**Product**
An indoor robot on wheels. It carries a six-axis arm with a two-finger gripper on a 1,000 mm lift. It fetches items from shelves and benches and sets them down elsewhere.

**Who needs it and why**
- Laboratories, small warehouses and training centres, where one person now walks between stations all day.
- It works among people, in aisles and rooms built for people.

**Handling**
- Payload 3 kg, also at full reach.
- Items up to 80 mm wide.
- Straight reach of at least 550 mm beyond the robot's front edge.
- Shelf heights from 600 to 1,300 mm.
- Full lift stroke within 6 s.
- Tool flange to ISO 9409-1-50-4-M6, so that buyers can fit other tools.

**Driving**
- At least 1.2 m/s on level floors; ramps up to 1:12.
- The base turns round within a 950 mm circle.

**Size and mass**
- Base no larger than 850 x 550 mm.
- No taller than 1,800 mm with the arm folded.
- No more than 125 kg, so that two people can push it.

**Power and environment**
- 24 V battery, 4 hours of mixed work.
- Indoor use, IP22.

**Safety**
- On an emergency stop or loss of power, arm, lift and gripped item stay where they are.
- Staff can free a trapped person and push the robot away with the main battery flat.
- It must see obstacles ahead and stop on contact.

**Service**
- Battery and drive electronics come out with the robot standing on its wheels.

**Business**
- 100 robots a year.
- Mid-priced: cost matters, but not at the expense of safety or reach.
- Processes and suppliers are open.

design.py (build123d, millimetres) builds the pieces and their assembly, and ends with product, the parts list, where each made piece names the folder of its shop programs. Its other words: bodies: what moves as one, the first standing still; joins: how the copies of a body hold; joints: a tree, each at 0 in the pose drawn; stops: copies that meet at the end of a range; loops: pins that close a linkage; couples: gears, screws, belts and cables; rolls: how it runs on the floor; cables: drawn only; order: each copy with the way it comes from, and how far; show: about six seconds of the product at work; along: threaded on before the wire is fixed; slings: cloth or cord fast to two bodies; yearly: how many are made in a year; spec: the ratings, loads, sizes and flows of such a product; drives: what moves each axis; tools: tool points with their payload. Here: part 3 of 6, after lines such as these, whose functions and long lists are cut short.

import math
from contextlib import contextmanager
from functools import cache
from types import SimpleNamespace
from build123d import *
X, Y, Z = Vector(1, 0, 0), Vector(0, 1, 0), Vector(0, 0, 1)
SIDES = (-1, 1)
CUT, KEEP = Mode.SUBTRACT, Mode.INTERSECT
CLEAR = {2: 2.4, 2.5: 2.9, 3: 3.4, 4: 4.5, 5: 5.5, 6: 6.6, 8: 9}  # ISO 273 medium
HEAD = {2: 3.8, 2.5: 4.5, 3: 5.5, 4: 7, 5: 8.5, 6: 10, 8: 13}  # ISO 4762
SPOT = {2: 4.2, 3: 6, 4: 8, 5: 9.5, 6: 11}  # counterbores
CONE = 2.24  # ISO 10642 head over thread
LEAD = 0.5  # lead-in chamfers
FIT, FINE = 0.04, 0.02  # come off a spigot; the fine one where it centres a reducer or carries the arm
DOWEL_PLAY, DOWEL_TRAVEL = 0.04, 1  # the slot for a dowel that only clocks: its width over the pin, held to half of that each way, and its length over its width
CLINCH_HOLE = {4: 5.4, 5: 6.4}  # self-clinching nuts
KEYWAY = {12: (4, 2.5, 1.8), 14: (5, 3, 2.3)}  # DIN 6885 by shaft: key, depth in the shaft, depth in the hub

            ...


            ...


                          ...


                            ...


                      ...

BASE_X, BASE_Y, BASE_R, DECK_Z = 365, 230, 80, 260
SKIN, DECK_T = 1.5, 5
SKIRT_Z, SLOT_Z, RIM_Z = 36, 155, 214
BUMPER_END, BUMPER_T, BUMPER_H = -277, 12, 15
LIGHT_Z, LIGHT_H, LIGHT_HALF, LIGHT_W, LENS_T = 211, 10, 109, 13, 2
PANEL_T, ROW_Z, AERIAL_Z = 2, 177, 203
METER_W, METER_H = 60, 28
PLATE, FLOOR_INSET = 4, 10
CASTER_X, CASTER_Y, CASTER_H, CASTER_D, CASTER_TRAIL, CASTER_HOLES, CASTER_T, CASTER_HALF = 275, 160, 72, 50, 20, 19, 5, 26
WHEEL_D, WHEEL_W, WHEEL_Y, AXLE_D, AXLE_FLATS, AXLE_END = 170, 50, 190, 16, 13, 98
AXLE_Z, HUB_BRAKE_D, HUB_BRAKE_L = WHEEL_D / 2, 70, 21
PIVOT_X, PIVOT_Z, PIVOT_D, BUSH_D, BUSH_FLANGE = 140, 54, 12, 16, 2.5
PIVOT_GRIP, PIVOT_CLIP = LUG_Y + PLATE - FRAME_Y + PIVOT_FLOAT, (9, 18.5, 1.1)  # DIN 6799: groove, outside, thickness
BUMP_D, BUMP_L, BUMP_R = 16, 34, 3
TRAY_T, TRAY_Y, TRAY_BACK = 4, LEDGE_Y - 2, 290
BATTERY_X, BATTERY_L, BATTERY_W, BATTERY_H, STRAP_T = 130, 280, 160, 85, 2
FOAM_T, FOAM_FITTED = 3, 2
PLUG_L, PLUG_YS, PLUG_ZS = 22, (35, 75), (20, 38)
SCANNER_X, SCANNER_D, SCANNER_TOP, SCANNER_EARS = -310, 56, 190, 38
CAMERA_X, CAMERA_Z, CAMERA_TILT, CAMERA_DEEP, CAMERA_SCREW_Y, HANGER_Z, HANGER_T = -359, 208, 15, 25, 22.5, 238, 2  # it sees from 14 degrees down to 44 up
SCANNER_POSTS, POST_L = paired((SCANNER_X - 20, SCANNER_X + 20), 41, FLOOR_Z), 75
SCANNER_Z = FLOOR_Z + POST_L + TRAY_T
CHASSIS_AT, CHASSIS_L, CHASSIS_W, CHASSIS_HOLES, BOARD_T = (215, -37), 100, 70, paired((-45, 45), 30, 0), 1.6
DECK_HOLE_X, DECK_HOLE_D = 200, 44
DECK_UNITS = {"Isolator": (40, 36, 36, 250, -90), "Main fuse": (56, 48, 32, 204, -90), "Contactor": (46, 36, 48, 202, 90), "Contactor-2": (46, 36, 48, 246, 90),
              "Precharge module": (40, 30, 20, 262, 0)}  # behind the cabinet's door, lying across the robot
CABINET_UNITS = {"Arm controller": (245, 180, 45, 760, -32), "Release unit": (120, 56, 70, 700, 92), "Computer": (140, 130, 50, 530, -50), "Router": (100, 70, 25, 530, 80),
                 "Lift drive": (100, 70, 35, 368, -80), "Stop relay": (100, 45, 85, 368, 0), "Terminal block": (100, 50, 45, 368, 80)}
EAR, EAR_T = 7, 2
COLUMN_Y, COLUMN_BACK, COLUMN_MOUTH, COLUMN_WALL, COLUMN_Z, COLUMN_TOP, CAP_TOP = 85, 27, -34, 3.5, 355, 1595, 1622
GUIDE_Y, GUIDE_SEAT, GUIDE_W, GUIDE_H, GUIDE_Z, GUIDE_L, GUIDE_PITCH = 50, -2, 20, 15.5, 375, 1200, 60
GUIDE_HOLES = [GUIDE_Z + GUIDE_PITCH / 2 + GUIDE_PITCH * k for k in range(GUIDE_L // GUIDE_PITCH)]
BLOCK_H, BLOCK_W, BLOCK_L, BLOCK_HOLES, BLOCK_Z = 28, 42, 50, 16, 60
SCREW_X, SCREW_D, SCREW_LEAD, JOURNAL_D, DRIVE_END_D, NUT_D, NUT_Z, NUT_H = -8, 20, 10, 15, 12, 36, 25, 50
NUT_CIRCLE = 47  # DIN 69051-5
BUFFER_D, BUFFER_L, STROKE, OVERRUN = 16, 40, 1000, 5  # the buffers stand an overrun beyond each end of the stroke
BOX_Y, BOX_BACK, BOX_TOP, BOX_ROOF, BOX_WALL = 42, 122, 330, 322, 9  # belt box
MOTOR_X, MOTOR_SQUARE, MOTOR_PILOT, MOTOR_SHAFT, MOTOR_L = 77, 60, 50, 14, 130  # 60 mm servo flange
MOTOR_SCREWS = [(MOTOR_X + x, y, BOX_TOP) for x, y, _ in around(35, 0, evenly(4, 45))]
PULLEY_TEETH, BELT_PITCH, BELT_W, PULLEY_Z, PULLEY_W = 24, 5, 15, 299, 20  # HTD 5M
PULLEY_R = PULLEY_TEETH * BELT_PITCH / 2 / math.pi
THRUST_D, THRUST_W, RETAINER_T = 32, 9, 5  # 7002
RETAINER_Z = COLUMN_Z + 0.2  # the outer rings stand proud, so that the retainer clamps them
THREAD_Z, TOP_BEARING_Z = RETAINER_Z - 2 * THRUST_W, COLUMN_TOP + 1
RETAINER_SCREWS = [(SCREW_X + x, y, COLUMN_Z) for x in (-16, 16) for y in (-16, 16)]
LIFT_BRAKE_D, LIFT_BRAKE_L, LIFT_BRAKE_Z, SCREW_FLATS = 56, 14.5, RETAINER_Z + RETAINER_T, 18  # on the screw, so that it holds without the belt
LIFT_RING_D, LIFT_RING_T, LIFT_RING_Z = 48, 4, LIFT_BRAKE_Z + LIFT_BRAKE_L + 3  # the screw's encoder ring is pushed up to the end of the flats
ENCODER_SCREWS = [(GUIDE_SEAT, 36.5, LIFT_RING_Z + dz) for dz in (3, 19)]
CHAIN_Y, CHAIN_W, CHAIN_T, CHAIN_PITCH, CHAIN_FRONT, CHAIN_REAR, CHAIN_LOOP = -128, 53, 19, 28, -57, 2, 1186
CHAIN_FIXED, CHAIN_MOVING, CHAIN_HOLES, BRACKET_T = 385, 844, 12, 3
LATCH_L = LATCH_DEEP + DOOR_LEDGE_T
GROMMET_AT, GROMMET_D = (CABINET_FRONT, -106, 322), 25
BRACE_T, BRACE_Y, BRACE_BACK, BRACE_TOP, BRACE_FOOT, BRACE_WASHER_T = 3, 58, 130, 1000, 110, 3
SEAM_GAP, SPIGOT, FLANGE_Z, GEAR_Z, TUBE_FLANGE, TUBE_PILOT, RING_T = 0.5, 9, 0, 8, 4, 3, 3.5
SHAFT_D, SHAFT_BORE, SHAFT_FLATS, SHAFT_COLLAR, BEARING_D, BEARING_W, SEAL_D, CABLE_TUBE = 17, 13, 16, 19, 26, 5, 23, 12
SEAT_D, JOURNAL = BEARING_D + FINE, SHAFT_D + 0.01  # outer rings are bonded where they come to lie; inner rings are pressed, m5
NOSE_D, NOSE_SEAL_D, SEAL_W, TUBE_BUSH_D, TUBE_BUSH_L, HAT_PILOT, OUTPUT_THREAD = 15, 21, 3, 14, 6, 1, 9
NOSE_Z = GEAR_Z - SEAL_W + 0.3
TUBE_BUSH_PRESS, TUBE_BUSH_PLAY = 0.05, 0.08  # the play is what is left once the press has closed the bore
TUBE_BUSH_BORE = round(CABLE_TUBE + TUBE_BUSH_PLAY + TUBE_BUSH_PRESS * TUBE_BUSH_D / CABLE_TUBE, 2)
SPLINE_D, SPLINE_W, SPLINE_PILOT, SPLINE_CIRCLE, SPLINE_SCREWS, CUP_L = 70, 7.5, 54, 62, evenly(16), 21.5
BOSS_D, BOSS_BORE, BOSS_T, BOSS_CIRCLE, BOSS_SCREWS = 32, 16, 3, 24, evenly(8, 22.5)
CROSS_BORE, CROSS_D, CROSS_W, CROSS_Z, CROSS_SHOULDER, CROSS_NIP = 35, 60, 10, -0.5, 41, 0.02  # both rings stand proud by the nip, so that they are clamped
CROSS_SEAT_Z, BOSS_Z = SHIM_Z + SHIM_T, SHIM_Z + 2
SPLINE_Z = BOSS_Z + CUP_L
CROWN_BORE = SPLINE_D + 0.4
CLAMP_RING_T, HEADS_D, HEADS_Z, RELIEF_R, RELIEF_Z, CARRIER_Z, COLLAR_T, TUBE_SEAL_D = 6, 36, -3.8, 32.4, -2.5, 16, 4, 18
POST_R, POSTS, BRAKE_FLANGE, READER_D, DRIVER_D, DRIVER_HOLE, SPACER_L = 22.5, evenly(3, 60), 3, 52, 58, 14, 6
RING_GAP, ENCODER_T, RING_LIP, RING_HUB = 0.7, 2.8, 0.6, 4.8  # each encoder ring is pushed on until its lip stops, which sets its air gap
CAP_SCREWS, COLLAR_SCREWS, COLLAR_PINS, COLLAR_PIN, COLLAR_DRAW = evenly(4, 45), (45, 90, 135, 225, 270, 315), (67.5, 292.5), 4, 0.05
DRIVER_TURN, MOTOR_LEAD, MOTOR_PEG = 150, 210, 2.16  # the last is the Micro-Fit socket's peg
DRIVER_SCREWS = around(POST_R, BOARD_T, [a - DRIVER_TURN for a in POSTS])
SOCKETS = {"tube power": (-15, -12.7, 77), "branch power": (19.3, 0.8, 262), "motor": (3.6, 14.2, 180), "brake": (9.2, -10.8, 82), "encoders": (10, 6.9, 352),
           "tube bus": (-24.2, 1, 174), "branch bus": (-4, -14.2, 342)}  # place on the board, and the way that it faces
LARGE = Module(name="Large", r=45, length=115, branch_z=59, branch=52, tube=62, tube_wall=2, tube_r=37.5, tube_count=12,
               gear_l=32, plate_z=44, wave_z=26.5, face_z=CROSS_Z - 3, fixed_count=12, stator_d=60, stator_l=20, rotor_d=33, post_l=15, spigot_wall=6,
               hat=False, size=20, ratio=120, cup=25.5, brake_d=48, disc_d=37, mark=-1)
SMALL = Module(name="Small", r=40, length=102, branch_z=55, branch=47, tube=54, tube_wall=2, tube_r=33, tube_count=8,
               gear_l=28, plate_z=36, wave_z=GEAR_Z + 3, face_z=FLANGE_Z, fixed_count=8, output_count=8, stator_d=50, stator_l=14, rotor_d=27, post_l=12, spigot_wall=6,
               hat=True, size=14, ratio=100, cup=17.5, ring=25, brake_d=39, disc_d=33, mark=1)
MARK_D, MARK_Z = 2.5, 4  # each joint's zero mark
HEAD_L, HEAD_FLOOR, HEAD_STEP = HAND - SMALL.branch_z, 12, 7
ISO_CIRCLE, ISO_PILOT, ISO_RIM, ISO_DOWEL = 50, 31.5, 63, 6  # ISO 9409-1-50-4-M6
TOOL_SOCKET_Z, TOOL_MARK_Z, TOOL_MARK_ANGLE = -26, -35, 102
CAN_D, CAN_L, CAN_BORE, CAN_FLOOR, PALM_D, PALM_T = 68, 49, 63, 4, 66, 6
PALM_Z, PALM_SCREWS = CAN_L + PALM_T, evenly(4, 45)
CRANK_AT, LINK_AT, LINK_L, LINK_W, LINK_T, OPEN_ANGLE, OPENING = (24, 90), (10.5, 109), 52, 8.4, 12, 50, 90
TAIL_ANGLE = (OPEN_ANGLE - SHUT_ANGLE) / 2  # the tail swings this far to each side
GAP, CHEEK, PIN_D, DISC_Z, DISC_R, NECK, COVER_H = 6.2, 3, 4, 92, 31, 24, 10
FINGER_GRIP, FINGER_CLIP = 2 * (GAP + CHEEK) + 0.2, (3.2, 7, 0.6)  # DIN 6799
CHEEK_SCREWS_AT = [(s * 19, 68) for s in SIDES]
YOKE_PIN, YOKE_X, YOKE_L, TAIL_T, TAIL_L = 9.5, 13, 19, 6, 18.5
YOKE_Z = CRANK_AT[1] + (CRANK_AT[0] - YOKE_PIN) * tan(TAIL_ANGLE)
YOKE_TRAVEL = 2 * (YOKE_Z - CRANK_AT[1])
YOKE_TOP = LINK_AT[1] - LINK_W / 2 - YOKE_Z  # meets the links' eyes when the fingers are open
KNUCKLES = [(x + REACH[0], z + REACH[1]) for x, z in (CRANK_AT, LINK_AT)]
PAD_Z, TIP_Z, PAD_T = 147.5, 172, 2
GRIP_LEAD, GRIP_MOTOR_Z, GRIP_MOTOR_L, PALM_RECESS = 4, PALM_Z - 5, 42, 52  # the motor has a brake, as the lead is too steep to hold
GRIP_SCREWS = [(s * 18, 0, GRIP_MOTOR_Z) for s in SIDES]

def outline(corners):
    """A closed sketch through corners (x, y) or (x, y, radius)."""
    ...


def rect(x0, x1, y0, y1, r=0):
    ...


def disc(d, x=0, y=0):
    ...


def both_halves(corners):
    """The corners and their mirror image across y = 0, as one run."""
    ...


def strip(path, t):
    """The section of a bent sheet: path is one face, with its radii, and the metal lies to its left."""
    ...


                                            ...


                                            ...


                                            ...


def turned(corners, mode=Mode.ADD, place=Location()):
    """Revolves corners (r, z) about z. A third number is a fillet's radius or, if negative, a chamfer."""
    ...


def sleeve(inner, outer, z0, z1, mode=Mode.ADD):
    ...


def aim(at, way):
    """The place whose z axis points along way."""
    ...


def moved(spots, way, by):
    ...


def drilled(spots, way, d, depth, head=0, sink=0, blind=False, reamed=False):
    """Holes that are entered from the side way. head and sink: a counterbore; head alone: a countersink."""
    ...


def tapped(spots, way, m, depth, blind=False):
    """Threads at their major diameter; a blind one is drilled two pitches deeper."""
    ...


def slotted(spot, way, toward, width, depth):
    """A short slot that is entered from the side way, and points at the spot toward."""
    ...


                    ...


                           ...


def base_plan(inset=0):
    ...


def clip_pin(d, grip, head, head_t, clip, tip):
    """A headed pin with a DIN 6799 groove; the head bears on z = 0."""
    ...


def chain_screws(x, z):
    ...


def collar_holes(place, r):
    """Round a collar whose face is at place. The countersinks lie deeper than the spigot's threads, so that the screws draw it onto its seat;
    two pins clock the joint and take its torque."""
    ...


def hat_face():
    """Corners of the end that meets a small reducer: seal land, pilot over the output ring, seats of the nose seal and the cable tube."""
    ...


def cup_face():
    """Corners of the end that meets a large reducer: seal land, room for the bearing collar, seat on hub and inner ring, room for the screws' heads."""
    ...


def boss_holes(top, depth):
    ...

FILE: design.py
def make_tool_head():
    """Ends in the tool flange, ISO 9409-1-50-4-M6."""
    m, face = SMALL, -HEAD_L
    with BuildPart() as part:
        turned([(8, face + 6), (ISO_PILOT / 2, face + 6), (ISO_PILOT / 2, face, -LEAD), ((ISO_RIM - FIT) / 2, face, -LEAD), ((ISO_RIM - FIT) / 2, face + HEAD_STEP), (m.r, face + HEAD_STEP, -1), (m.r, 0, -0.3), (m.bore, 0, -LEAD), (m.bore, -SPIGOT),
                (m.bore - 2, -SPIGOT), (m.bore - 2, face + HEAD_FLOOR, 2), (8, face + HEAD_FLOOR, -LEAD)])
        tapped(around(ISO_CIRCLE / 2, face, evenly(4, 45)), -Z, 6, HEAD_FLOOR)
        drilled([(ISO_CIRCLE / 2, 0, face)], -Z, ISO_DOWEL, HEAD_FLOOR, reamed=True)
        collar_holes(Location(), m.r - 0.3)
        for way in (X, Y):
            tapped([tuple(way * m.r + Z * TOOL_SOCKET_Z)], way, 8, 8)
        drilled(around(m.r, TOOL_MARK_Z, [TOOL_MARK_ANGLE]), Vector(cos(TOOL_MARK_ANGLE), sin(TOOL_MARK_ANGLE), 0), MARK_D, 1.2, blind=True)
    return part.part


# ---------------------------------------------------------------- arm: inside a joint


def spigot_holes(m, slot_r, blind):
    """Slots for a collar's pins, from slot_r outward, and threads for its screws."""
    for a in COLLAR_PINS:
        along_z(Location((0, 0), a) * rect(slot_r, m.r, -(COLLAR_PIN + FINE) / 2, (COLLAR_PIN + FINE) / 2, 1.5 * blind), -SPIGOT, (COLLAR_PIN - SPIGOT) / 2 + 0.2, CUT)
    for a in COLLAR_SCREWS:
        tapped(around(m.bore, -SPIGOT / 2, [a]), Vector(cos(a), sin(a), 0), 3, m.spigot_wall + 0.5, blind=blind)


def make_small_output_flange():
    m = SMALL
    inner, spigot = m.bore - m.spigot_wall, m.bore - FINE / 2
    with BuildPart() as part:
        turned([(inner, -SPIGOT, -LEAD), (spigot, -SPIGOT, -LEAD), (spigot, 0), *hat_face(), (m.recess, -1), (inner, m.recess - 1 - inner)])
        drilled(around(m.output_r, GEAR_Z, m.output_screws), Z, CLEAR[3], GEAR_Z - FLANGE_Z)
        spigot_holes(m, m.recess, blind=False)
    return part.part


def make_large_output_flange():
    spigot = LARGE.bore - FINE / 2
    with BuildPart() as part:
        turned([(spigot, -SPIGOT, -LEAD), (spigot, 0), *cup_face()])
        boss_holes(CROSS_Z, CROSS_Z - HEADS_Z)
        spigot_holes(LARGE, RELIEF_R + 1, blind=True)
    return part.part


def make_output_hub():
    """Carries the crossed-roller bearing's inner ring. Its pilots centre flange and flexspline, and the cable tube is bonded into it.
    The bore is relieved in the long pilot, which the clamp ring squeezes."""
    m, end, eased = LARGE, BOSS_Z + BOSS_T + CLAMP_RING_T, CABLE_TUBE / 2 + 0.1
    pilot, journal, shoulder, tube, lip = (BOSS_BORE - FINE) / 2, (CROSS_BORE + 0.01) / 2, CROSS_SHOULDER / 2, (CABLE_TUBE + FINE) / 2, CABLE_TUBE / 2 - 1
    with BuildPart() as part:
        turned([(lip, m.face_z), (pilot, m.face_z, -0.3), (pilot, CROSS_Z + CROSS_NIP), (journal, CROSS_Z + CROSS_NIP, -LEAD), (journal, CROSS_SEAT_Z), (shoulder, CROSS_SEAT_Z),
                (shoulder, BOSS_Z, -0.3), (pilot, BOSS_Z), (pilot, end, -LEAD), (eased, end, -0.3), (eased, BOSS_Z + LEAD), (tube, BOSS_Z), (tube, m.tube_z), (lip, m.tube_z)])
        boss_holes(BOSS_Z, BOSS_Z - CROSS_Z)
    return part.part


def make_clamp_ring():
    """The nut of the eight output screws, inside the flexspline. Its edge is rounded to spare the diaphragm."""
    z, bore, rim = BOSS_Z + BOSS_T, BOSS_BORE / 2 - FIT, BOSS_D / 2
    with BuildPart() as part:
        turned([(bore, z, -0.3), (rim, z, 0.5), (rim, z + CLAMP_RING_T, -0.3), (bore, z + CLAMP_RING_T, -0.3)])
        tapped(around(BOSS_CIRCLE / 2, z + CLAMP_RING_T, BOSS_SCREWS), Z, 5, CLAMP_RING_T)
    return part.part

def make_bearing_collar():
    """Holds the crossed-roller bearing's outer ring against the spline carrier."""
    m, face, top = LARGE, RELIEF_Z + 0.5, CARRIER_Z - CROSS_NIP
    lip, bore, nose, rim = CROSS_D / 2 - 2.5, (CROSS_D + FINE) / 2, RELIEF_R - 0.4, m.bore - 0.1
    with BuildPart() as part:
        turned([(lip, face), (nose, face, -0.3), (nose, CARRIER_Z - COLLAR_T, 1), (rim, CARRIER_Z - COLLAR_T, -0.3), (rim, top, -0.3), (bore, top, -LEAD), (bore, CROSS_Z), (lip, CROSS_Z)])
        drilled(around(m.fixed_r, top, m.fixed_screws), Z, CLEAR[3], COLLAR_T)
    return part.part


def make_spline_carrier():
    """Centres the circular spline and the bearing collar in the housing's bore. Its crown reaches past the spline to the bearing plate, and the long screws pass through its gaps."""
    m = LARGE
    bore, spigot, rim, crown = SPLINE_PILOT / 2, CROSS_D / 2, m.bore - FINE / 2, CROWN_BORE / 2
    with BuildPart() as part:
        turned([(bore, CROSS_SEAT_Z), (spigot, CROSS_SEAT_Z, -0.3), (spigot, CARRIER_Z), (rim, CARRIER_Z, -0.3), (rim, m.plate_z, -LEAD), (crown, m.plate_z, -0.3), (crown, SPLINE_Z), (bore, SPLINE_Z, -0.3)])
        with BuildSketch(Plane.XY.offset(SPLINE_Z)):
            with PolarLocations(m.fixed_r, m.fixed_count, m.fixed_screws[0]):
                Rectangle(10, 5)
        extrude(amount=m.plate_z - SPLINE_Z, mode=CUT)
        drilled(around(m.fixed_r, SPLINE_Z, m.fixed_screws), Z, CLEAR[3], SPLINE_Z - CARRIER_Z)
        tapped(around(SPLINE_CIRCLE / 2, SPLINE_Z, SPLINE_SCREWS), Z, 3, 10, blind=True)
    return part.part


def bearing_plate(m):
    """Its rear pilot centres the cartridge. On the reducer it is centred by a pilot in the hat, or with the spline carrier by the housing's bore."""
    z, pilot, hub = m.plate_z, (m.stator_d - FINE) / 2, m.gear_end + 9
    if m.hat:
        front, nose, rim, back = z - HAT_PILOT, m.race - FINE / 2, m.bore - FIT / 2, [(pilot, z + 5, -LEAD), (16, z + 5, 1), (16, hub, -LEAD)]
    else:
        front, nose, rim, back = m.gear_end + 0.5, 15, m.bore - FINE / 2, [(pilot, hub, -LEAD)]
    with BuildPart() as part:
        turned([(SEAL_D / 2, front, -0.3), (nose, front, -0.3), (nose, z), (rim, z, -0.3), (rim, z + 3, -0.3), (pilot, z + 3), *back, (SEAT_D / 2, hub, -0.3), (SEAT_D / 2, hub - BEARING_W), (SEAL_D / 2, hub - BEARING_W)])
        drilled(around(m.fixed_r, z + 3, m.fixed_screws), Z, CLEAR[3], 3)
    return part.part


def cartridge(m):
    """Holds the stator and the rear bearing; brake and standoffs are screwed to its back."""
    z, rim, cup, seat, end = m.plate_z + 3, m.bore - FIT / 2, m.r - 12.5, m.stator_d / 2, m.motor_end
    with BuildPart() as part:
        turned([(seat, z, -LEAD), (rim, z, -0.3), (rim, m.ledge, -0.3), (cup, m.ledge), (cup, m.brake_z, -LEAD), (SEAL_D / 2, m.brake_z), (SEAL_D / 2, end + BEARING_W),
                (SEAT_D / 2, end + BEARING_W), (SEAT_D / 2, end, -0.3), (seat - 0.6, end), (seat - 0.6, end - 2), (seat, end - 2)])
        drilled(around(m.fixed_r, m.ledge, m.fixed_screws), Z, CLEAR[3], 4)
        tapped(around(POST_R, m.brake_z, POSTS), Z, 2.5, 6)
        drilled(around(m.lead_r, m.brake_z, [MOTOR_LEAD]), Z, 5, 6)
    return part.part


def rotor_shaft(m):
    """Flats at the front drive the wave generator, flats at the rear the brake disc; the rear end holds the cable tube's bush. In a hat, its nose runs in a seal in the output flange."""
    front, rear, r, bore, bush = m.wave_z, m.shaft_end, JOURNAL / 2, SHAFT_BORE / 2, TUBE_BUSH_D / 2
    nose = [(bore, NOSE_Z), (NOSE_D / 2, NOSE_Z, -0.3), (NOSE_D / 2, front)] if m.hat else [(bore, front)]
    with BuildPart() as part:
        turned([*nose, (r, front, -0.3), (r, m.gear_end + 9), (SHAFT_COLLAR / 2, m.gear_end + 9, -0.3), (SHAFT_COLLAR / 2, m.motor_end, -0.3),
                (r, m.motor_end), (r, rear, -0.3), (bush, rear), (bush, rear - TUBE_BUSH_L), (bore, rear - TUBE_BUSH_L)])
        for z0, z1 in ((front, front + 13), (m.brake_z, rear)):
            for s in SIDES:
                along_z(rect(-r, r, s * SHAFT_FLATS / 2, s * SHAFT_D), z0, z1, CUT)
    return part.part


def cable_tube(m):
    with BuildPart() as part:
        sleeve(CABLE_TUBE - 2, CABLE_TUBE, m.tube_z, m.tube_end)
    return part.part


def cap(m):
    """Domed cover with an O-ring groove in its spigot; z = 0 is the housing's end."""
    spigot, top = m.r - 8.25, m.r - 7.8
    with BuildPart() as part:
        turned([(spigot - 3, -5), (spigot, -5, -LEAD), (spigot, -3.5), (spigot - 1, -3.5), (spigot - 1, -1.4), (spigot, -1.4), (spigot, 0), (m.r - 6.8, 0), (m.r - 6.8, 1.2), (top, 1.2), (top, RING_T),
                (top / 2, RING_T + 2.2, 110), (0, RING_T + 2.2), (0, RING_T), (spigot - 3, 1.5)])
    return part.part


def cap_ring(m):
    with BuildPart() as part:
        turned([(m.r - 6.5, 0), (m.r, 0), (m.r, RING_T, -1), (m.r - 7.5, RING_T), (m.r - 7.5, 1.2), (m.r - 6.5, 1.2)])
        drilled(around(m.cap_r, RING_T, CAP_SCREWS), Z, CLEAR[2], RING_T, head=SPOT[2], sink=2)
    return part.part


def make_large_bearing_plate(): return bearing_plate(LARGE)
def make_small_bearing_plate(): return bearing_plate(SMALL)
def make_large_cartridge(): return cartridge(LARGE)
def make_small_cartridge(): return cartridge(SMALL)
def make_large_rotor_shaft(): return rotor_shaft(LARGE)
def make_small_rotor_shaft(): return rotor_shaft(SMALL)
def make_large_cable_tube(): return cable_tube(LARGE)
def make_small_cable_tube(): return cable_tube(SMALL)
def make_large_cap(): return cap(LARGE)
def make_small_cap(): return cap(SMALL)
def make_large_cap_ring(): return cap_ring(LARGE)
def make_small_cap_ring(): return cap_ring(SMALL)


def make_driver_board():
    with BuildPart() as part:
        with BuildSketch():
            Circle(DRIVER_D / 2)
            Circle(DRIVER_HOLE / 2, mode=CUT)
        extrude(amount=BOARD_T)
        drilled(DRIVER_SCREWS, Z, 2.7, BOARD_T)
        drilled([(SOCKETS["motor"][0] - MOTOR_PEG, SOCKETS["motor"][1], BOARD_T)], Z, 3, BOARD_T)
    return part.part


# ---------------------------------------------------------------- gripper


def make_gripper_body():
    """A cup for the ISO 9409-1-50-4-M6 flange: its pilot centres it, and a radial slot on the dowel clocks it."""
    pilot = (ISO_PILOT - FIT) / 2
    with BuildPart() as part:
        turned([(12, -3), (pilot, -3, -LEAD), (pilot, 0), (CAN_D / 2, 0, -LEAD), (CAN_D / 2, CAN_L, -LEAD), (CAN_BORE / 2, CAN_L, -LEAD), (CAN_BORE / 2, CAN_FLOOR), (12, CAN_FLOOR, -LEAD)])
        drilled(around(ISO_CIRCLE / 2, 0, evenly(4, 45)), -Z, CLEAR[6], CAN_FLOOR)
        slotted((ISO_CIRCLE / 2, 0, 0), -Z, (0, 0, 0), ISO_DOWEL + DOWEL_PLAY, CAN_FLOOR)
        for a in PALM_SCREWS:
            drilled(around(CAN_D / 2 - 0.3, CAN_L - 4, [a]), Vector(cos(a), sin(a), 0), CLEAR[3], 3, head=3 * CONE)
    return part.part


def make_palm():
    """The yoke runs between its two horns, which carry the cheeks."""
    floor = YOKE_Z - YOKE_TRAVEL - YOKE_L - 0.8  # the pads meet first
    with BuildPart() as part:
        along_z(disc(CAN_BORE - FIT), CAN_L - 8, CAN_L)
        along_z(disc(PALM_D), CAN_L, PALM_Z)
        along_z(rect(-NECK, NECK, -GAP, GAP), PALM_Z, 76)
        along_z(rect(-YOKE_X - 0.3, YOKE_X + 0.3, -GAP, GAP), floor, 76, CUT)
        along_z(disc(PALM_RECESS), CAN_L - 8, GRIP_MOTOR_Z, CUT)
        drilled([(0, 0, GRIP_MOTOR_Z)], -Z, 8, floor - GRIP_MOTOR_Z)
        tapped(GRIP_SCREWS, -Z, 3, 7, blind=True)
        tapped([(x, GAP, z) for x, z in CHEEK_SCREWS_AT], Y, 3, 2 * GAP)
        for a in PALM_SCREWS:
            tapped(around(CAN_BORE / 2, CAN_L - 4, [a]), Vector(cos(a), sin(a), 0), 3, 6)
    return part.part


def palm_pins():
    return [(s * x, z) for x, z in (CRANK_AT, LINK_AT) for s in SIDES]


def make_cheek():
    with BuildPart() as part:
        with BuildSketch(Plane.XZ.offset(-GAP)):
            add(disc(2 * DISC_R, 0, DISC_Z))
            add(rect(-NECK, NECK, PALM_Z, DISC_Z))
        extrude(amount=-CHEEK)
        drilled([(x, GAP + CHEEK, z) for x, z in CHEEK_SCREWS_AT], Y, CLEAR[3], CHEEK)
        drilled([(x, GAP + CHEEK, z) for x, z in palm_pins()], Y, PIN_D, CHEEK, reamed=True)
    return part.part


def make_palm_cover():
    low, r = GAP + CHEEK, DISC_R
    with BuildPart() as part:
        turned([(0, 0), (r, 0), (r, COVER_H - 2, 4), (r / 2, COVER_H, 60), (0, COVER_H)], place=aim((0, low, DISC_Z), Y))
        along_z(outline([(-NECK, low), (NECK, low), (NECK, low + COVER_H - 1.5, 4), (-NECK, low + COVER_H - 1.5, 4)]), PALM_Z + 0.2, DISC_Z - 8)
        for x, z in palm_pins() + CHEEK_SCREWS_AT:
            along_y(disc(8 if z > 70 else 6.5, x, z), low, low + 3.5, CUT)
        along_y(disc(2 * r - 8, 0, DISC_Z), low, low + 6, CUT)
        along_y(rect(-13, 13, PALM_Z + 3, DISC_Z - 8, 2), low, low + 6, CUT)
    return part.part


def bar(length, width):
    return rect(-width / 2, width / 2, -width / 2, length + width / 2, width / 2)


def make_crank():
    """Lies along y from its pivot; the forked tail takes a pin of the yoke."""
    tail = Location((0, 0), 90 + OPEN_ANGLE - TAIL_ANGLE)
    with BuildPart() as part:
        along_z(bar(LINK_L, LINK_W), -LINK_T / 2, LINK_T / 2)
        with BuildSketch(Plane.XY.offset(-TAIL_T / 2)):
            add(tail * rect(-4, 4, 0, TAIL_L, 1))
            add(tail * rect(-1.55, 1.55, CRANK_AT[0] - YOKE_PIN - 2, TAIL_L + 3, 1.55), mode=CUT)
        extrude(amount=TAIL_T)
        drilled([(0, y, LINK_T / 2) for y in (0, LINK_L)], Z, PIN_D, LINK_T, reamed=True)
    return part.part


def make_finger_link():
    with BuildPart() as part:
        along_z(bar(LINK_L, LINK_W), -LINK_T / 2, LINK_T / 2)
        along_x(rect(12, LINK_L - 12, -3, 3, 3), -LINK_W, LINK_W, CUT)
        drilled([(0, y, LINK_T / 2) for y in (0, LINK_L)], Z, PIN_D, LINK_T, reamed=True)
    return part.part


def make_finger():
    (x0, z0), (x1, z1), face, half = *KNUCKLES, OPENING / 2 + PAD_T, GAP + CHEEK
    with BuildPart() as part:
        with BuildSketch(Plane.XZ.offset(-half)):
            add(outline([(face, TIP_Z), (face, z1 - 4), (x0 - 4, z0 - 3), (x0 + 4, z0 + 2), (face + 11, PAD_Z + 4, 12), (face + 6, TIP_Z, 3)]))
            add([disc(10, x0, z0), disc(9, x1, z1)])
            offset(amount=2.2)
            offset(amount=-2.2)
        extrude(amount=2 * half)
        along_x(rect(-GAP, GAP, 0, PAD_Z), 0, 100, CUT)
        drilled([(x, half, z) for x, z in KNUCKLES], Y, PIN_D, 2 * half, reamed=True)
    return part.part


def make_pad():
    with BuildPart() as part:
        along_x(rect(-8.5, 8.5, PAD_Z, TIP_Z, 2), OPENING / 2, OPENING / 2 + PAD_T)
    return part.part


def make_yoke():
    """z = 0 is the line of its two pins."""
    with BuildPart() as part:
        along_y(rect(-YOKE_X, YOKE_X, -YOKE_L, YOKE_TOP), -LINK_T / 2, LINK_T / 2)
        along_x(rect(-TAIL_T / 2 - 0.3, TAIL_T / 2 + 0.3, -9, YOKE_TOP), -YOKE_X, YOKE_X, CUT)
        drilled([(0, 0, -YOKE_L)], -Z, 8, YOKE_L - 8.3, blind=True, reamed=True)
        drilled([(s * YOKE_PIN, LINK_T / 2, 0) for s in SIDES], Y, 3, LINK_T, reamed=True)
    return part.part


def make_finger_pin():
    return clip_pin(PIN_D, FINGER_GRIP, 6.5, 2, FINGER_CLIP, 1.3)


# ---------------------------------------------------------------- standard parts


def hexagon(across):
    return outline([p[:2] for p in around(across / 2 / cos(30), 0, evenly(6))])


def socket_screw(m, length, head, top, key):
    with BuildPart() as part:
        turned([(0, -length), (m / 2, -length, -min(0.12 * m, 0.6)), *head, (0, top)])
        along_z(hexagon(key), top - 0.4 * m, top, CUT)
    return part.part


def cap_screw(m, length):  # ISO 4762
    return socket_screw(m, length, [(m / 2, 0), (HEAD[m] / 2, 0), (HEAD[m] / 2, m, -0.1 * m)], m, {2: 1.5, 2.5: 2, 3: 2.5, 4: 3, 5: 4, 6: 5}[m])


def button_screw(m, length):  # ISO 7380
    return socket_screw(m, length, [(m / 2, 0), (0.95 * m, 0), (0.95 * m, 0.1 * m), (0.8 * m, 0.3 * m), (0.4 * m, 0.55 * m)], 0.55 * m, 0.6 * m)


def flat_screw(m, length):  # ISO 10642
    return socket_screw(m, length, [(m / 2, (1 - CONE) * m / 2), (CONE * m / 2, 0)], 0, 0.6 * m)


def set_screw(m, length):  # ISO 4026
    return socket_screw(m, length, [(m / 2, 0)], 0, m / 2)


def ring(inner, outer, length):
    with BuildPart() as part:
        sleeve(inner, outer, 0, length)
    return part.part


def hex_nut(m, across, height):
    with BuildPart() as part:
        along_z(hexagon(across), 0, height)
        drilled([(0, 0, height)], Z, m, height)
    return part.part


def dowel(d, length):  # ISO 2338
    with BuildPart() as part:
        turned([(0, 0), (d / 2, 0, -d / 10), (d / 2, length, -d / 10), (0, length)])
    return part.part


def e_clip(groove, outside, thick):  # DIN 6799
    with BuildPart() as part:
        sleeve(groove, outside, 0, thick)
        along_z(outline([(0, -0.42 * groove), (outside, -0.6 * groove), (outside, 0.6 * groove), (0, 0.42 * groove)]), 0, thick, CUT)
    return part.part


def standoff(m, across, length, stud):
    with BuildPart() as part:
        along_z(hexagon(across), 0, length)
        sleeve(0, m, -stud, 0)
        drilled([(0, 0, length)], Z, m, min(2.5 * m, length - 2))
    return part.part


def lip_seal(inner, outer, width):
    a, b = inner / 2, outer / 2
    with BuildPart() as part:
        turned([(a + 0.8, 0), (b, 0), (b, width), (b - 1, width), (b - 1, 1), (a + 1.6, 1), (a + 1.2, width - 0.4), (a, width - 0.8)])
    return part.part


def lathed(corners):
    with BuildPart() as part:
        turned(corners)
    return part.part


def clinch_nut(m, outside, height):
    shank = CLINCH_HOLE[m] / 2
    return lathed([(m / 2, -0.9), (shank, -0.9), (shank, 0), (outside / 2, 0), (outside / 2, height), (m / 2, height)])


def make_tapping_screw(): return lathed([(0, -9.5), (0.3, -9.5), (1.45, -7.2), (1.45, 0), (2.75, 0), (2.75, 1.4), (1.8, 2.4), (0, 2.4)])
def make_stud(): return lathed([(0, 0), (1.5, 0), (1.5, 8, -0.35), (0, 8)])
def make_cover_stud(): return lathed([(0, 0), (2, 0), (2, 16, -0.45), (0, 16)])
def make_thumb_nut(): return lathed([(2, 0), (4, 0), (4, 5.2), (8, 5.2), (8, 9.2), (2, 9.2)])  # DIN 466
def make_thumb_screw(): return lathed([(0, -8), (2.5, -8, -0.5), (2.5, 0), (5, 0), (5, 7.5), (10, 7.5), (10, 11.5, -0.5), (0, 11.5)])  # DIN 464
def make_cabinet_stud(): return socket_screw(5, DECK_T, [(2.5, 0), (3, 0), (3, 2), (5, 2), (5, 5, -0.8)], 5, 3)
def make_nut(): return hex_nut(3, 5.5, 2.4)
def make_insert(): return lathed([(2, -6), (2.5, -6), (2.5, 0), (2, 0)])
def make_magnet(): return lathed([(0, 0), (6, 0, -0.2), (6, 6, -0.2), (0, 6)])
def make_saddle_dowel(): return dowel(4, 16)
def make_column_dowel(): return dowel(4, 16)
def make_collar_pin(): return dowel(COLLAR_PIN, 10)
def make_tube_dowel(): return dowel(3, 10)
def make_seat_dowel(): return dowel(6, 14)
def make_tool_dowel(): return dowel(ISO_DOWEL, 12)
def make_yoke_pin(): return dowel(3, LINK_T)
def make_pivot_clip(): return e_clip(*PIVOT_CLIP)
def make_finger_clip(): return e_clip(*FINGER_CLIP)
def make_screw_clip(): return e_clip(12, 23, 1.3)
def make_tray_post(): return standoff(4, 7, POST_L, PLATE)
def make_board_post(): return standoff(3, 5.5, 10, TRAY_T - 0.5)
def make_large_post(): return standoff(2.5, 4.5, LARGE.post_l, 8)
def make_small_post(): return standoff(2.5, 4.5, SMALL.post_l, 8)
def make_spacer(): return ring(2.7, 4.5, SPACER_L)
def make_pulley_washer(): return ring(4.3, 20, 1.5)
def make_brace_washer(): return ring(6.4, 17, BRACE_WASHER_T)  # DIN 7349
def make_cover_nut(): return clinch_nut(4, 7.9, 2)
def make_brace_nut(): return clinch_nut(5, 8.7, 2)
def make_tube_bush(): return lathed([(TUBE_BUSH_BORE / 2, 0), ((TUBE_BUSH_D + TUBE_BUSH_PRESS) / 2, 0, -0.3), ((TUBE_BUSH_D + TUBE_BUSH_PRESS) / 2, TUBE_BUSH_L), (TUBE_BUSH_BORE / 2, TUBE_BUSH_L, -0.3)])
def make_tube_guard(): return lathed([(4.5, -4), (5.01, -4), (5.01, 0), (6, 0), (6, 1), (4.5, 1, 0.8)])
def make_pivot_bush(): return lathed([(PIVOT_D / 2, -12), (BUSH_D / 2 + 0.02, -12, -0.4), (BUSH_D / 2 + 0.02, 0), (11, 0), (11, BUSH_FLANGE), (PIVOT_D / 2, BUSH_FLANGE)])
def make_buffer(): return lathed([(0, -8), (2.5, -8), (2.5, 0), (BUFFER_D / 2, 0), (BUFFER_D / 2, BUFFER_L, 1), (0, BUFFER_L)])
def make_cover_knob(): return lathed([(0, -6), (2, -6), (2, 0), (4, 0), (4, 16, 1), (0, 16)])
def make_bump_stop(): return lathed([(0, -PLATE), (2, -PLATE), (2, 0), (BUMP_D / 2, 0), (BUMP_D / 2, BUMP_L, BUMP_R), (0, BUMP_L)])


def grommet(hole, bore, wall):
    r = hole / 2
    return lathed([(bore / 2, 2), (r + 2.5, 2, 1), (r + 2.5, 0), (r, 0), (r, -wall), (r + 2, -wall), (r + 1, -wall - 2), (bore / 2, -wall - 2)])


def make_deck_grommet(): return grommet(DECK_HOLE_D, DECK_HOLE_D - 6, DECK_T)
def make_column_grommet(): return grommet(10, 7.5, COLUMN_WALL)
def make_cabinet_grommet(): return grommet(GROMMET_D, GROMMET_D - 5, SKIN)


def make_slot_nut():
    """For a 6 mm slot; z = 0 bears under the lips."""
    with BuildPart() as part:
        along_x(outline([(-5.2, 0), (5.2, 0), (5.2, -1.5), (3, -3.8), (-3, -3.8), (-5.2, -1.5)]), -7, 7)
        drilled([(0, 0, 0)], Z, 6, 4)
    return part.part


# ---------------------------------------------------------------- bought units: base


def make_hub_stator():
    """Hollow axle, two bearings, the wound stator and the brake's case; z points outward from the wheel's middle."""
    end = AXLE_END - WHEEL_Y
    with BuildPart() as part:
        with BuildSketch():
            Circle(46)
            with PolarLocations(52, 27):
                Rectangle(16, 7)
            with PolarLocations(62, 27):
                Rectangle(4, 12)
            with PolarLocations(28, 6):
                Circle(9, mode=CUT)
        extrude(amount=12, both=True)
        sleeve(0, AXLE_D, end, 21)
        for z in (-22, 14):
            sleeve(0, 35, z, z + 8)
        sleeve(0, HUB_BRAKE_D, -WHEEL_W / 2 - HUB_BRAKE_L, -WHEEL_W / 2 - 0.5)
        for s in SIDES:
            along_z(rect(-AXLE_D, AXLE_D, s * AXLE_FLATS / 2, s * AXLE_D), end, -WHEEL_W / 2 - HUB_BRAKE_L - 3, CUT)
        drilled([(0, 0, end)], -Z, 8.5, -end)
    return part.part


def make_hub_rotor():
    half, rim = WHEEL_W / 2, WHEEL_D / 2 - 9
    return lathed([(0, half), (rim - 12, half), (rim - 10, half - 1.5), (rim, half - 1.5), (rim, 1.5 - half), (rim - 10, 1.5 - half), (rim - 12, -half), (AXLE_D / 2 + 0.5, -half), (AXLE_D / 2 + 0.5, -22.2),
                   (17.6, -22.2), (17.6, -14), (22, -14), (24, -20), (rim - 6, -20), (rim - 6, -13), (65, -13), (65, 13), (rim - 6, 13), (rim - 6, 20), (24, 20), (22, 14), (17.6, 14), (17.6, 22.2), (0, 22.2)])


def make_tyre():
    half, r = WHEEL_W / 2, WHEEL_D / 2
    return lathed([(r - 9, -half), (r, -half, 6), (r, half, 6), (r - 9, half)])


def make_caster_plate():
    with BuildPart() as part:
        along_z(rect(-25, 25, -25, 25, 4), CASTER_H - 2.5, CASTER_H)
        sleeve(0, 36, CASTER_H - 7, CASTER_H - 2.5)
        drilled(paired((-CASTER_HOLES, CASTER_HOLES), CASTER_HOLES, CASTER_H), Z, CLEAR[5], 2.5)
    return part.part


def make_caster_fork():
    r, top = CASTER_D / 2, CASTER_H - 7.2
    with BuildPart() as part:
        sleeve(0, 38, top - 6, top)
        for y in (-13.5, 11):
            along_y(outline([(-13, top - 5), (CASTER_TRAIL - 5, r - 7, 4), (CASTER_TRAIL + 7, r - 7, 5), (13, top - 5)]), y, y + 2.5)
        along_y(disc(6, CASTER_TRAIL, r), -13.5, 13.5)
    return part.part


def make_caster_wheel():
    return lathed([(3.05, -10), (CASTER_D / 2, -10, 4), (CASTER_D / 2, 10, 4), (3.05, 10)])


def make_battery():
    with BuildPart() as part:
        along_z(rect(-BATTERY_L / 2, BATTERY_L / 2, -BATTERY_W / 2, BATTERY_W / 2, 6), 0, BATTERY_H)
        fillet(part.edges().group_by(Axis.Z)[-1], 3)
        along_x(rect(*PLUG_YS, *PLUG_ZS, 2), BATTERY_L / 2, BATTERY_L / 2 + PLUG_L)  # keyed 120 A plug
    return part.part


def make_battery_pad():
    with BuildPart() as part:
        along_z(rect(10 - BATTERY_L / 2, BATTERY_L / 2 - 10, -20, 20), -FOAM_T, 0)
    return part.part


def cased(length, width, height, *_):
    """A cased unit with two ears, cooling ribs and a row of keyed sockets along its +x end."""
    with BuildPart() as part:
        along_z(rect(-length / 2, length / 2, -width / 2, width / 2, 2), 0, height - 4)
        along_z(rect(-length / 2 - 2 * EAR, length / 2 + 2 * EAR, -EAR, EAR, 3), 0, EAR_T)
        along_z(rect(length / 2 - 14, length / 2, 2 - width / 2, width / 2 - 2), height - 4, height)
        for k in range(width // 16):
            y = 16 * (k - (width // 16 - 1) / 2)
            along_z(rect(3 - length / 2, length / 2 - 18, y - 2, y + 2), height - 4, height - 1)
        drilled(ears(length, 0, 0, EAR_T), Z, CLEAR[4], EAR_T)
    return part.part


def make_isolator():
    length, width, height, *_ = DECK_UNITS["Isolator"]
    with BuildPart() as part:
        add(cased(length, width, height))
        along_z(disc(22, -7), height - 4, height + 2)
        along_z(rect(-19, 5, -3, 3, 2), height + 2, height + 14)
    return part.part


def make_release_unit():
    """With its selector and its hold-to-run button."""
    length, width, height, *_ = CABINET_UNITS["Release unit"]
    with BuildPart() as part:
        add(cased(length, width, height))
        along_z(disc(26, -25), height - 4, height + 2)
        along_z(rect(-38, -12, -3, 3, 2), height + 2, height + 12)
        along_z(disc(22, 20), height - 4, height + 6)
    return part.part


def make_scanner():
    top = SCANNER_TOP - SCANNER_Z
    with BuildPart() as part:
        along_z(rect(-28, 28, -30, 30, 5), 0, 40)
        along_z(rect(-8, 8, -SCANNER_EARS - 6, SCANNER_EARS + 6, 3), 0, 4)
        turned([(0, 40), (SCANNER_D / 2, 40), (SCANNER_D / 2, 54), (SCANNER_D / 2 - 3, 55), (SCANNER_D / 2 - 4, top, 2), (0, top)])
        drilled(paired((0,), SCANNER_EARS, 4), Z, CLEAR[4], 4)
    return part.part


def make_camera():
    with BuildPart() as part:
        along_x(rect(-45, 45, -12.5, 12.5, 10), -CAMERA_DEEP, 0)
        drilled([(-CAMERA_DEEP, y, 0) for y in (-30, -12, 20, 33)], -X, 8, 0.6)
        drilled(paired((0,), CAMERA_SCREW_Y, 0), X, 3, 6)
    return part.part


def make_bumper():
    path = both_halves([(BUMPER_END, -BASE_Y), (-BASE_X, -BASE_Y, BASE_R)])
    with BuildPart() as part:
        along_z(strip(path, BUMPER_T), SKIRT_Z, SKIRT_Z + BUMPER_H)
        fillet([e for e in part.edges().filter_by(Plane.XY) if e.center().X < BUMPER_END - 1 and base_plan().distance_to(Vertex(e.center().X, e.center().Y, 0)) > BUMPER_T - 1], 5)
    return part.part


def make_led_bar():
    with BuildPart() as part:
        along_z(rect(2 - LIGHT_HALF, LIGHT_HALF - 2, -5, 5), 0, 4)
    return part.part


def control(m, behind, front):
    """A panel control: z = 0 bears on the panel, the thread and the contact block lie behind it."""
    return lathed([(0, -behind), (m / 2 - 1.5, -behind), (m / 2 - 1.5, -10), (m / 2, -10), (m / 2, 0), *front])


def make_charging_port(): return control(22, 28, [(13, 0), (13, 4), (11.5, 4), (11.5, 7), (14, 7), (14, 22, 2), (0, 22)])
def make_power_button(): return control(22, 34, [(12.5, 0), (12.5, 1), (10, 2.5), (9, 2.5), (9, 4, 1), (0, 4)])
def make_stop_button(): return control(22, 40, [(14, 0), (14, 7), (9, 7), (9, 12), (15.5, 13), (15.5, 20, 3), (0, 22)])
def make_reset_button(): return control(12, 20, [(7.5, 0), (7.5, 2, -0.8), (5, 2), (5, 0.5), (4.5, 0.5), (4.5, 2), (0, 2)])
def make_aerial(): return control(12, 14, [(7.5, 0), (7, 17, 2), (0, 17)])
def make_touch_latch(): return control(12, 26, [(7.5, 0), (7.5, 3), (4, 3), (4, LATCH_L - 3), (6, LATCH_L - 3), (6, LATCH_L), (0, LATCH_L)])
def make_large_panel_nut(): return hex_nut(22, 25, 3)
def make_small_panel_nut(): return hex_nut(12, 14, 2.5)
def make_arm_socket(): return lathed([(0, -7), (6, -7), (6, 0), (7, 0), (7, 3), (6, 3), (6, 7, -1), (0, 7)])
def make_tool_socket(): return lathed([(0, -7), (4, -7), (4, 0), (5.5, 0), (5.5, 2, -0.8), (0, 2)])


def make_meter():
    w, h = METER_W / 2, METER_H / 2
    with BuildPart() as part:
        along_z(rect(-w - 2.5, w + 2.5, -h - 2.5, h + 2.5, 1.5), 0, 3)
        along_z(rect(4 - w, w - 4, 3 - h, h - 3), 2.4, 3, CUT)
        along_z(rect(-w + 3, w - 3, -h, h), -18, 0)
        for s in SIDES:  # snap arms
            along_y(outline([(s * x, z) for x, z in ((w - 3, -18), (w, -18), (w + 0.8, -PANEL_T - 1), (w + 0.8, -PANEL_T), (w - 1, -PANEL_T), (w - 1, -16), (w - 3, -16))]), -5, 5)
        along_z(rect(-w, w, -h, h), -PANEL_T + 0.5, 0)
    return part.part


# ---------------------------------------------------------------- bought units: lift


def guide_section(play=0):
    w, h = GUIDE_W / 2 + play, GUIDE_H + play
    return outline(both_halves([(0, w), (-5, w), (-7, w - 2.5), (-10, w - 2.5), (-12, w), (1 - h, w), (-h, w - 1)]))


def make_guide_rail():
    with BuildPart() as part:
        along_z(guide_section(), GUIDE_Z, GUIDE_Z + GUIDE_L)
        drilled([(-GUIDE_H, 0, z) for z in GUIDE_HOLES], -X, CLEAR[5], GUIDE_H, head=SPOT[5], sink=8.5)
    return part.part

def make_guide_block():
    with BuildPart() as part:
        along_z(rect(-BLOCK_H, -6, -BLOCK_W / 2, BLOCK_W / 2), -15, 15)
        along_z(rect(1 - BLOCK_H, -6, 0.5 - BLOCK_W / 2, BLOCK_W / 2 - 0.5, 1), -BLOCK_L / 2, BLOCK_L / 2)
        along_z(guide_section(0.05), -BLOCK_L, BLOCK_L, CUT)
        drilled(paired((-BLOCK_H,), BLOCK_HOLES, 0), -X, 5, 8)
    return part.part


def keyway(d, z0, z1):
    """Cuts shaft or hub."""
    key, in_shaft, in_hub = KEYWAY[d]
    along_z(rect(d / 2 - in_shaft, d / 2 + in_hub, -key / 2, key / 2), z0, z1, CUT)


def make_ball_screw():
    j, groove = JOURNAL_D / 2, TOP_BEARING_Z + THRUST_W
    with BuildPart() as part:
        turned([(0, PULLEY_Z + 0.5), (DRIVE_END_D / 2, PULLEY_Z + 0.5, -LEAD), (DRIVE_END_D / 2, PULLEY_Z + PULLEY_W), (j, PULLEY_Z + PULLEY_W), (j, RETAINER_Z), (SCREW_D / 2, RETAINER_Z), (SCREW_D / 2, TOP_BEARING_Z),
                (j + 0.005, TOP_BEARING_Z), (j + 0.005, groove), (6, groove), (6, groove + 1.35), (j, groove + 1.35), (j, groove + 4, -LEAD), (0, groove + 4)])
        keyway(DRIVE_END_D, PULLEY_Z + 3, PULLEY_Z + 17)
        for s in SIDES:
            along_z(rect(-SCREW_D, SCREW_D, s * SCREW_FLATS / 2, s * SCREW_D), RETAINER_Z, LIFT_RING_Z + LIFT_RING_T, CUT)
        drilled([(0, 0, PULLEY_Z + 0.5)], -Z, 4, 10)
    return part.part


def make_ball_nut():
    with BuildPart() as part:
        sleeve(0, 58, NUT_Z - 10, NUT_Z)
        along_z(rect(-22, 22, -30, 30), NUT_Z - 10, NUT_Z, KEEP)
        sleeve(0, NUT_D, NUT_Z, NUT_Z + 47)
        sleeve(0, SCREW_D + 0.1, NUT_Z - 10, NUT_Z + 47, CUT)
        drilled(around(NUT_CIRCLE / 2, NUT_Z, (45, 90, 135, 225, 270, 315)), Z, CLEAR[6], 10)
    return part.part


def make_lift_brake():
    with BuildPart() as part:
        sleeve(SCREW_D + 2, LIFT_BRAKE_D, 0, LIFT_BRAKE_L)
        sleeve(0, 36.4, 1.8, 4.2, CUT)
        spots = moved(at_z(RETAINER_SCREWS, LIFT_BRAKE_L), X, -SCREW_X)
        drilled(spots, Z, CLEAR[4], LIFT_BRAKE_L, head=SPOT[4], sink=LIFT_BRAKE_L - BRAKE_FLANGE)
    return part.part


def make_lift_brake_disc():
    with BuildPart() as part:
        sleeve(0, 36, 2, 4)
        flatted_bore(2, 4, SCREW_D + FIT, SCREW_FLATS + FIT)
    return part.part


def inner_ring(bore, outside, width):
    r, mid, ball = bore / 2, width / 2, (outside - bore) / 8
    top = r + 1.25 * ball
    return lathed([(r, 0), (top, 0), (top, mid - ball), (top - ball / 3, mid), (top, mid + ball), (top, width), (r, width)])


def outer_ring(bore, outside, width):
    """With the row of balls and its two seals."""
    r, mid, ball = outside / 2, width / 2, (outside - bore) / 8
    lip, face = bore / 2 + 1.25 * ball + 0.05, r - 1.25 * ball
    return lathed([(face, 0), (r, 0, -0.3), (r, width, -0.3), (face, width), (face, width - 0.3), (lip, width - 0.3), (lip, mid + ball), (lip - ball / 3, mid), (lip, mid - ball), (lip, 0.3), (face, 0.3)])


def make_thrust_inner(): return inner_ring(JOURNAL_D, THRUST_D, THRUST_W)
def make_thrust_outer(): return outer_ring(JOURNAL_D, THRUST_D, THRUST_W)
def make_top_inner(): return make_thrust_inner()
def make_top_outer(): return make_thrust_outer()


def make_lock_nut():
    with BuildPart() as part:
        turned([(JOURNAL_D / 2, 0), (10.2, 0), (12.5, -1), (12.5, -8), (JOURNAL_D / 2, -8)])
        drilled(around(10, -8, evenly(4)), -Z, 2.5, 3)
    return part.part


def make_lift_motor():
    half = MOTOR_SQUARE / 2
    with BuildPart() as part:
        along_z(rect(-half, half, -half, half, 3), 0, MOTOR_L)
        for x, y, _ in around(half * math.sqrt(2) - 3, 0, evenly(4, 45)):
            along_z(disc(21, x, y), 7, MOTOR_L, CUT)
        sleeve(0, MOTOR_PILOT - FIT, -3, 0)
        along_z(rect(-10, 10, -14, 14, 2), MOTOR_L, MOTOR_L + 12)  # sockets for power, brake and encoder
        sleeve(0, MOTOR_SHAFT + 0.2, -3, 20, CUT)
        sleeve(0, 36.5, 20, 100, CUT)
        drilled([(x - MOTOR_X, y, 7) for x, y, _ in MOTOR_SCREWS], Z, CLEAR[5], 7)
    return part.part


def make_lift_rotor():
    r = MOTOR_SHAFT / 2
    with BuildPart() as part:
        turned([(0, -30), (r, -30, -LEAD), (r, 20.2), (18, 20.2), (18, 99.8), (0, 99.8)])
        keyway(MOTOR_SHAFT, PULLEY_Z + 3 - BOX_TOP, PULLEY_Z + 17 - BOX_TOP)
    return part.part


def pulley(bore, on_motor=False):
    """The motor's pulley has a set screw and no flanges, so that the belt slides on."""
    tip = PULLEY_R - 0.57
    with BuildPart() as part:
        with BuildSketch():
            Circle(tip)
            with PolarLocations(tip - 0.6, PULLEY_TEETH):
                Circle(1.55, mode=CUT)
        extrude(amount=PULLEY_W)
        for z in () if on_motor else (0, PULLEY_W - 1.5):
            sleeve(0, 2 * tip + 6, z, z + 1.5)
        sleeve(0, bore, 0, PULLEY_W, CUT)
        keyway(bore, 0, PULLEY_W)
        if on_motor:
            drilled([(0, PULLEY_R, PULLEY_W / 2)], Y, 4, PULLEY_R)
    return part.part


def make_screw_pulley(): return pulley(DRIVE_END_D)
def make_motor_pulley(): return pulley(MOTOR_SHAFT, on_motor=True)


def key(d):  # DIN 6885, 14 long
    side, sunk, _ = KEYWAY[d]
    with BuildPart() as part:
        along_x(rect(-side / 2, side / 2, 0, 14, side / 2), d / 2 - sunk, d / 2 - sunk + side)
    return part.part


def make_screw_key(): return key(DRIVE_END_D)
def make_motor_key(): return key(MOTOR_SHAFT)


def make_belt():
    tip, span = PULLEY_R - 0.57, MOTOR_X - SCREW_X
    with BuildPart() as part:
        with BuildSketch():
            SlotCenterToCenter(span, 2 * tip + 3.4)
            SlotCenterToCenter(span, 2 * tip, mode=CUT)
            with GridLocations(BELT_PITCH, 2 * tip - 1, 13, 2):
                Circle(1.5)
        extrude(amount=BELT_W)
    return part.part


def make_lift_sensor():
    with BuildPart() as part:
        along_x(rect(-4, 3, -13, 13), -5, 0)
        drilled([(-5, -0.5, -8)], -X, CLEAR[3], 5, head=5.8, sink=2)
    return part.part


def make_lift_encoder():
    """The read head of the screw's encoder; z = 0 is the ring's underside."""
    with BuildPart() as part:
        along_x(rect(LIFT_RING_D / 2 + RING_GAP, 39.9, -1, 23), -5, 0)
        drilled([(-5, y, z - LIFT_RING_Z) for _, y, z in ENCODER_SCREWS], -X, CLEAR[3], 5, head=5.8, sink=2)
    return part.part


def make_lift_encoder_ring():
    with BuildPart() as part:
        sleeve(0, LIFT_RING_D, 0, LIFT_RING_T)
        flatted_bore(0, LIFT_RING_T, SCREW_D - 0.01, SCREW_FLATS + FIT)
    return part.part


def make_drag_chain():
    half, radius = CHAIN_T / 2, (CHAIN_REAR - CHAIN_FRONT) / 2
    top, y0, y1 = CHAIN_LOOP + radius + half, CHAIN_Y - CHAIN_W / 2, CHAIN_Y + CHAIN_W / 2
    outer = [(CHAIN_REAR + half, CHAIN_FIXED), (CHAIN_REAR + half, top, radius + half), (CHAIN_FRONT - half, top, radius + half), (CHAIN_FRONT - half, CHAIN_MOVING + CHAIN_PITCH)]
    links = [Location((CHAIN_REAR, z)) for z in range(CHAIN_LOOP - CHAIN_PITCH // 2, CHAIN_FIXED + 35, -CHAIN_PITCH)]
    links += [Location((CHAIN_FRONT, z), 180) for z in range(CHAIN_LOOP - CHAIN_PITCH // 2, CHAIN_MOVING + 35, -CHAIN_PITCH)]
    links += [Location((CHAIN_REAR - radius + radius * cos(a), CHAIN_LOOP + radius * sin(a)), a) for a in (22.5, 67.5, 112.5, 157.5)]
    with BuildPart() as part:
        with BuildSketch(Plane.XZ.offset(-y1)):  # side plates
            add(strip(outer, CHAIN_T))
        plates = part.pending_faces[0]
        extrude(amount=4)
        extrude(plates.moved(Pos(0, 4 - CHAIN_W)), amount=4)
        with BuildSketch(Plane.XZ.offset(-y1)):  # cross bars
            add([link * rect(half - 3.5, half - 1.8, -12, 12) for link in links] + [link * rect(0.3 - half, 2.3 - half, -6, 6) for link in links])
            add(rect(CHAIN_REAR + half - 5, CHAIN_REAR + half, CHAIN_FIXED, CHAIN_FIXED + CHAIN_PITCH))
        extrude(amount=CHAIN_W)
        drilled(CHAIN_ENDS[0], X, 4, 5)
        along_y(disc(7, CHAIN_REAR, CHAIN_FIXED + 9), y0, y1, CUT)  # the last link's eyes
    return part.part


def make_chain_end():
    front, y0, y1 = CHAIN_FRONT - CHAIN_T / 2, CHAIN_Y - CHAIN_W / 2, CHAIN_Y + CHAIN_W / 2
    with BuildPart() as part:
        along_z(rect(front, front + CHAIN_T, y0, y1), CHAIN_MOVING, CHAIN_MOVING + CHAIN_PITCH)
        along_z(rect(front + 5, front + CHAIN_T, y0 + 4, y1 - 4), CHAIN_MOVING, CHAIN_MOVING + CHAIN_PITCH, CUT)
        drilled(CHAIN_ENDS[1], -X, 4, 5)
    return part.part


CHAIN_ENDS = chain_screws(CHAIN_REAR + CHAIN_T / 2, CHAIN_FIXED + 18), chain_screws(CHAIN_FRONT - CHAIN_T / 2, CHAIN_MOVING + 18)


# ---------------------------------------------------------------- bought units: joints and gripper


def flatted_bore(z0, z1, d=SHAFT_D + FIT, flats=SHAFT_FLATS + FIT):
    along_z(disc(d) & rect(-d, d, -flats / 2, flats / 2), z0, z1, CUT)


def make_small_flexspline():
    """The hat and the crossed-roller bearing's outer ring."""
    m = SMALL
    g, cup, race, rim = m.gear_end, m.cup, m.race, m.bore - FINE / 2
    with BuildPart() as part:
        turned([(cup - 0.6, GEAR_Z + 2), (cup, GEAR_Z + 2), (cup, g - 2.1), (race, g - 2.1), (race, g - 6), (race + 2, g - 9), (race, g - 12), (race, g - 17), (rim, g - 17, -0.3), (rim, g, -0.3),
                (race, g), (race, g - HAT_PILOT - 0.4), (cup - 0.6, g - HAT_PILOT - 0.4)])
        drilled(around(m.fixed_r, g, m.fixed_screws), Z, CLEAR[3], 17)
    return part.part
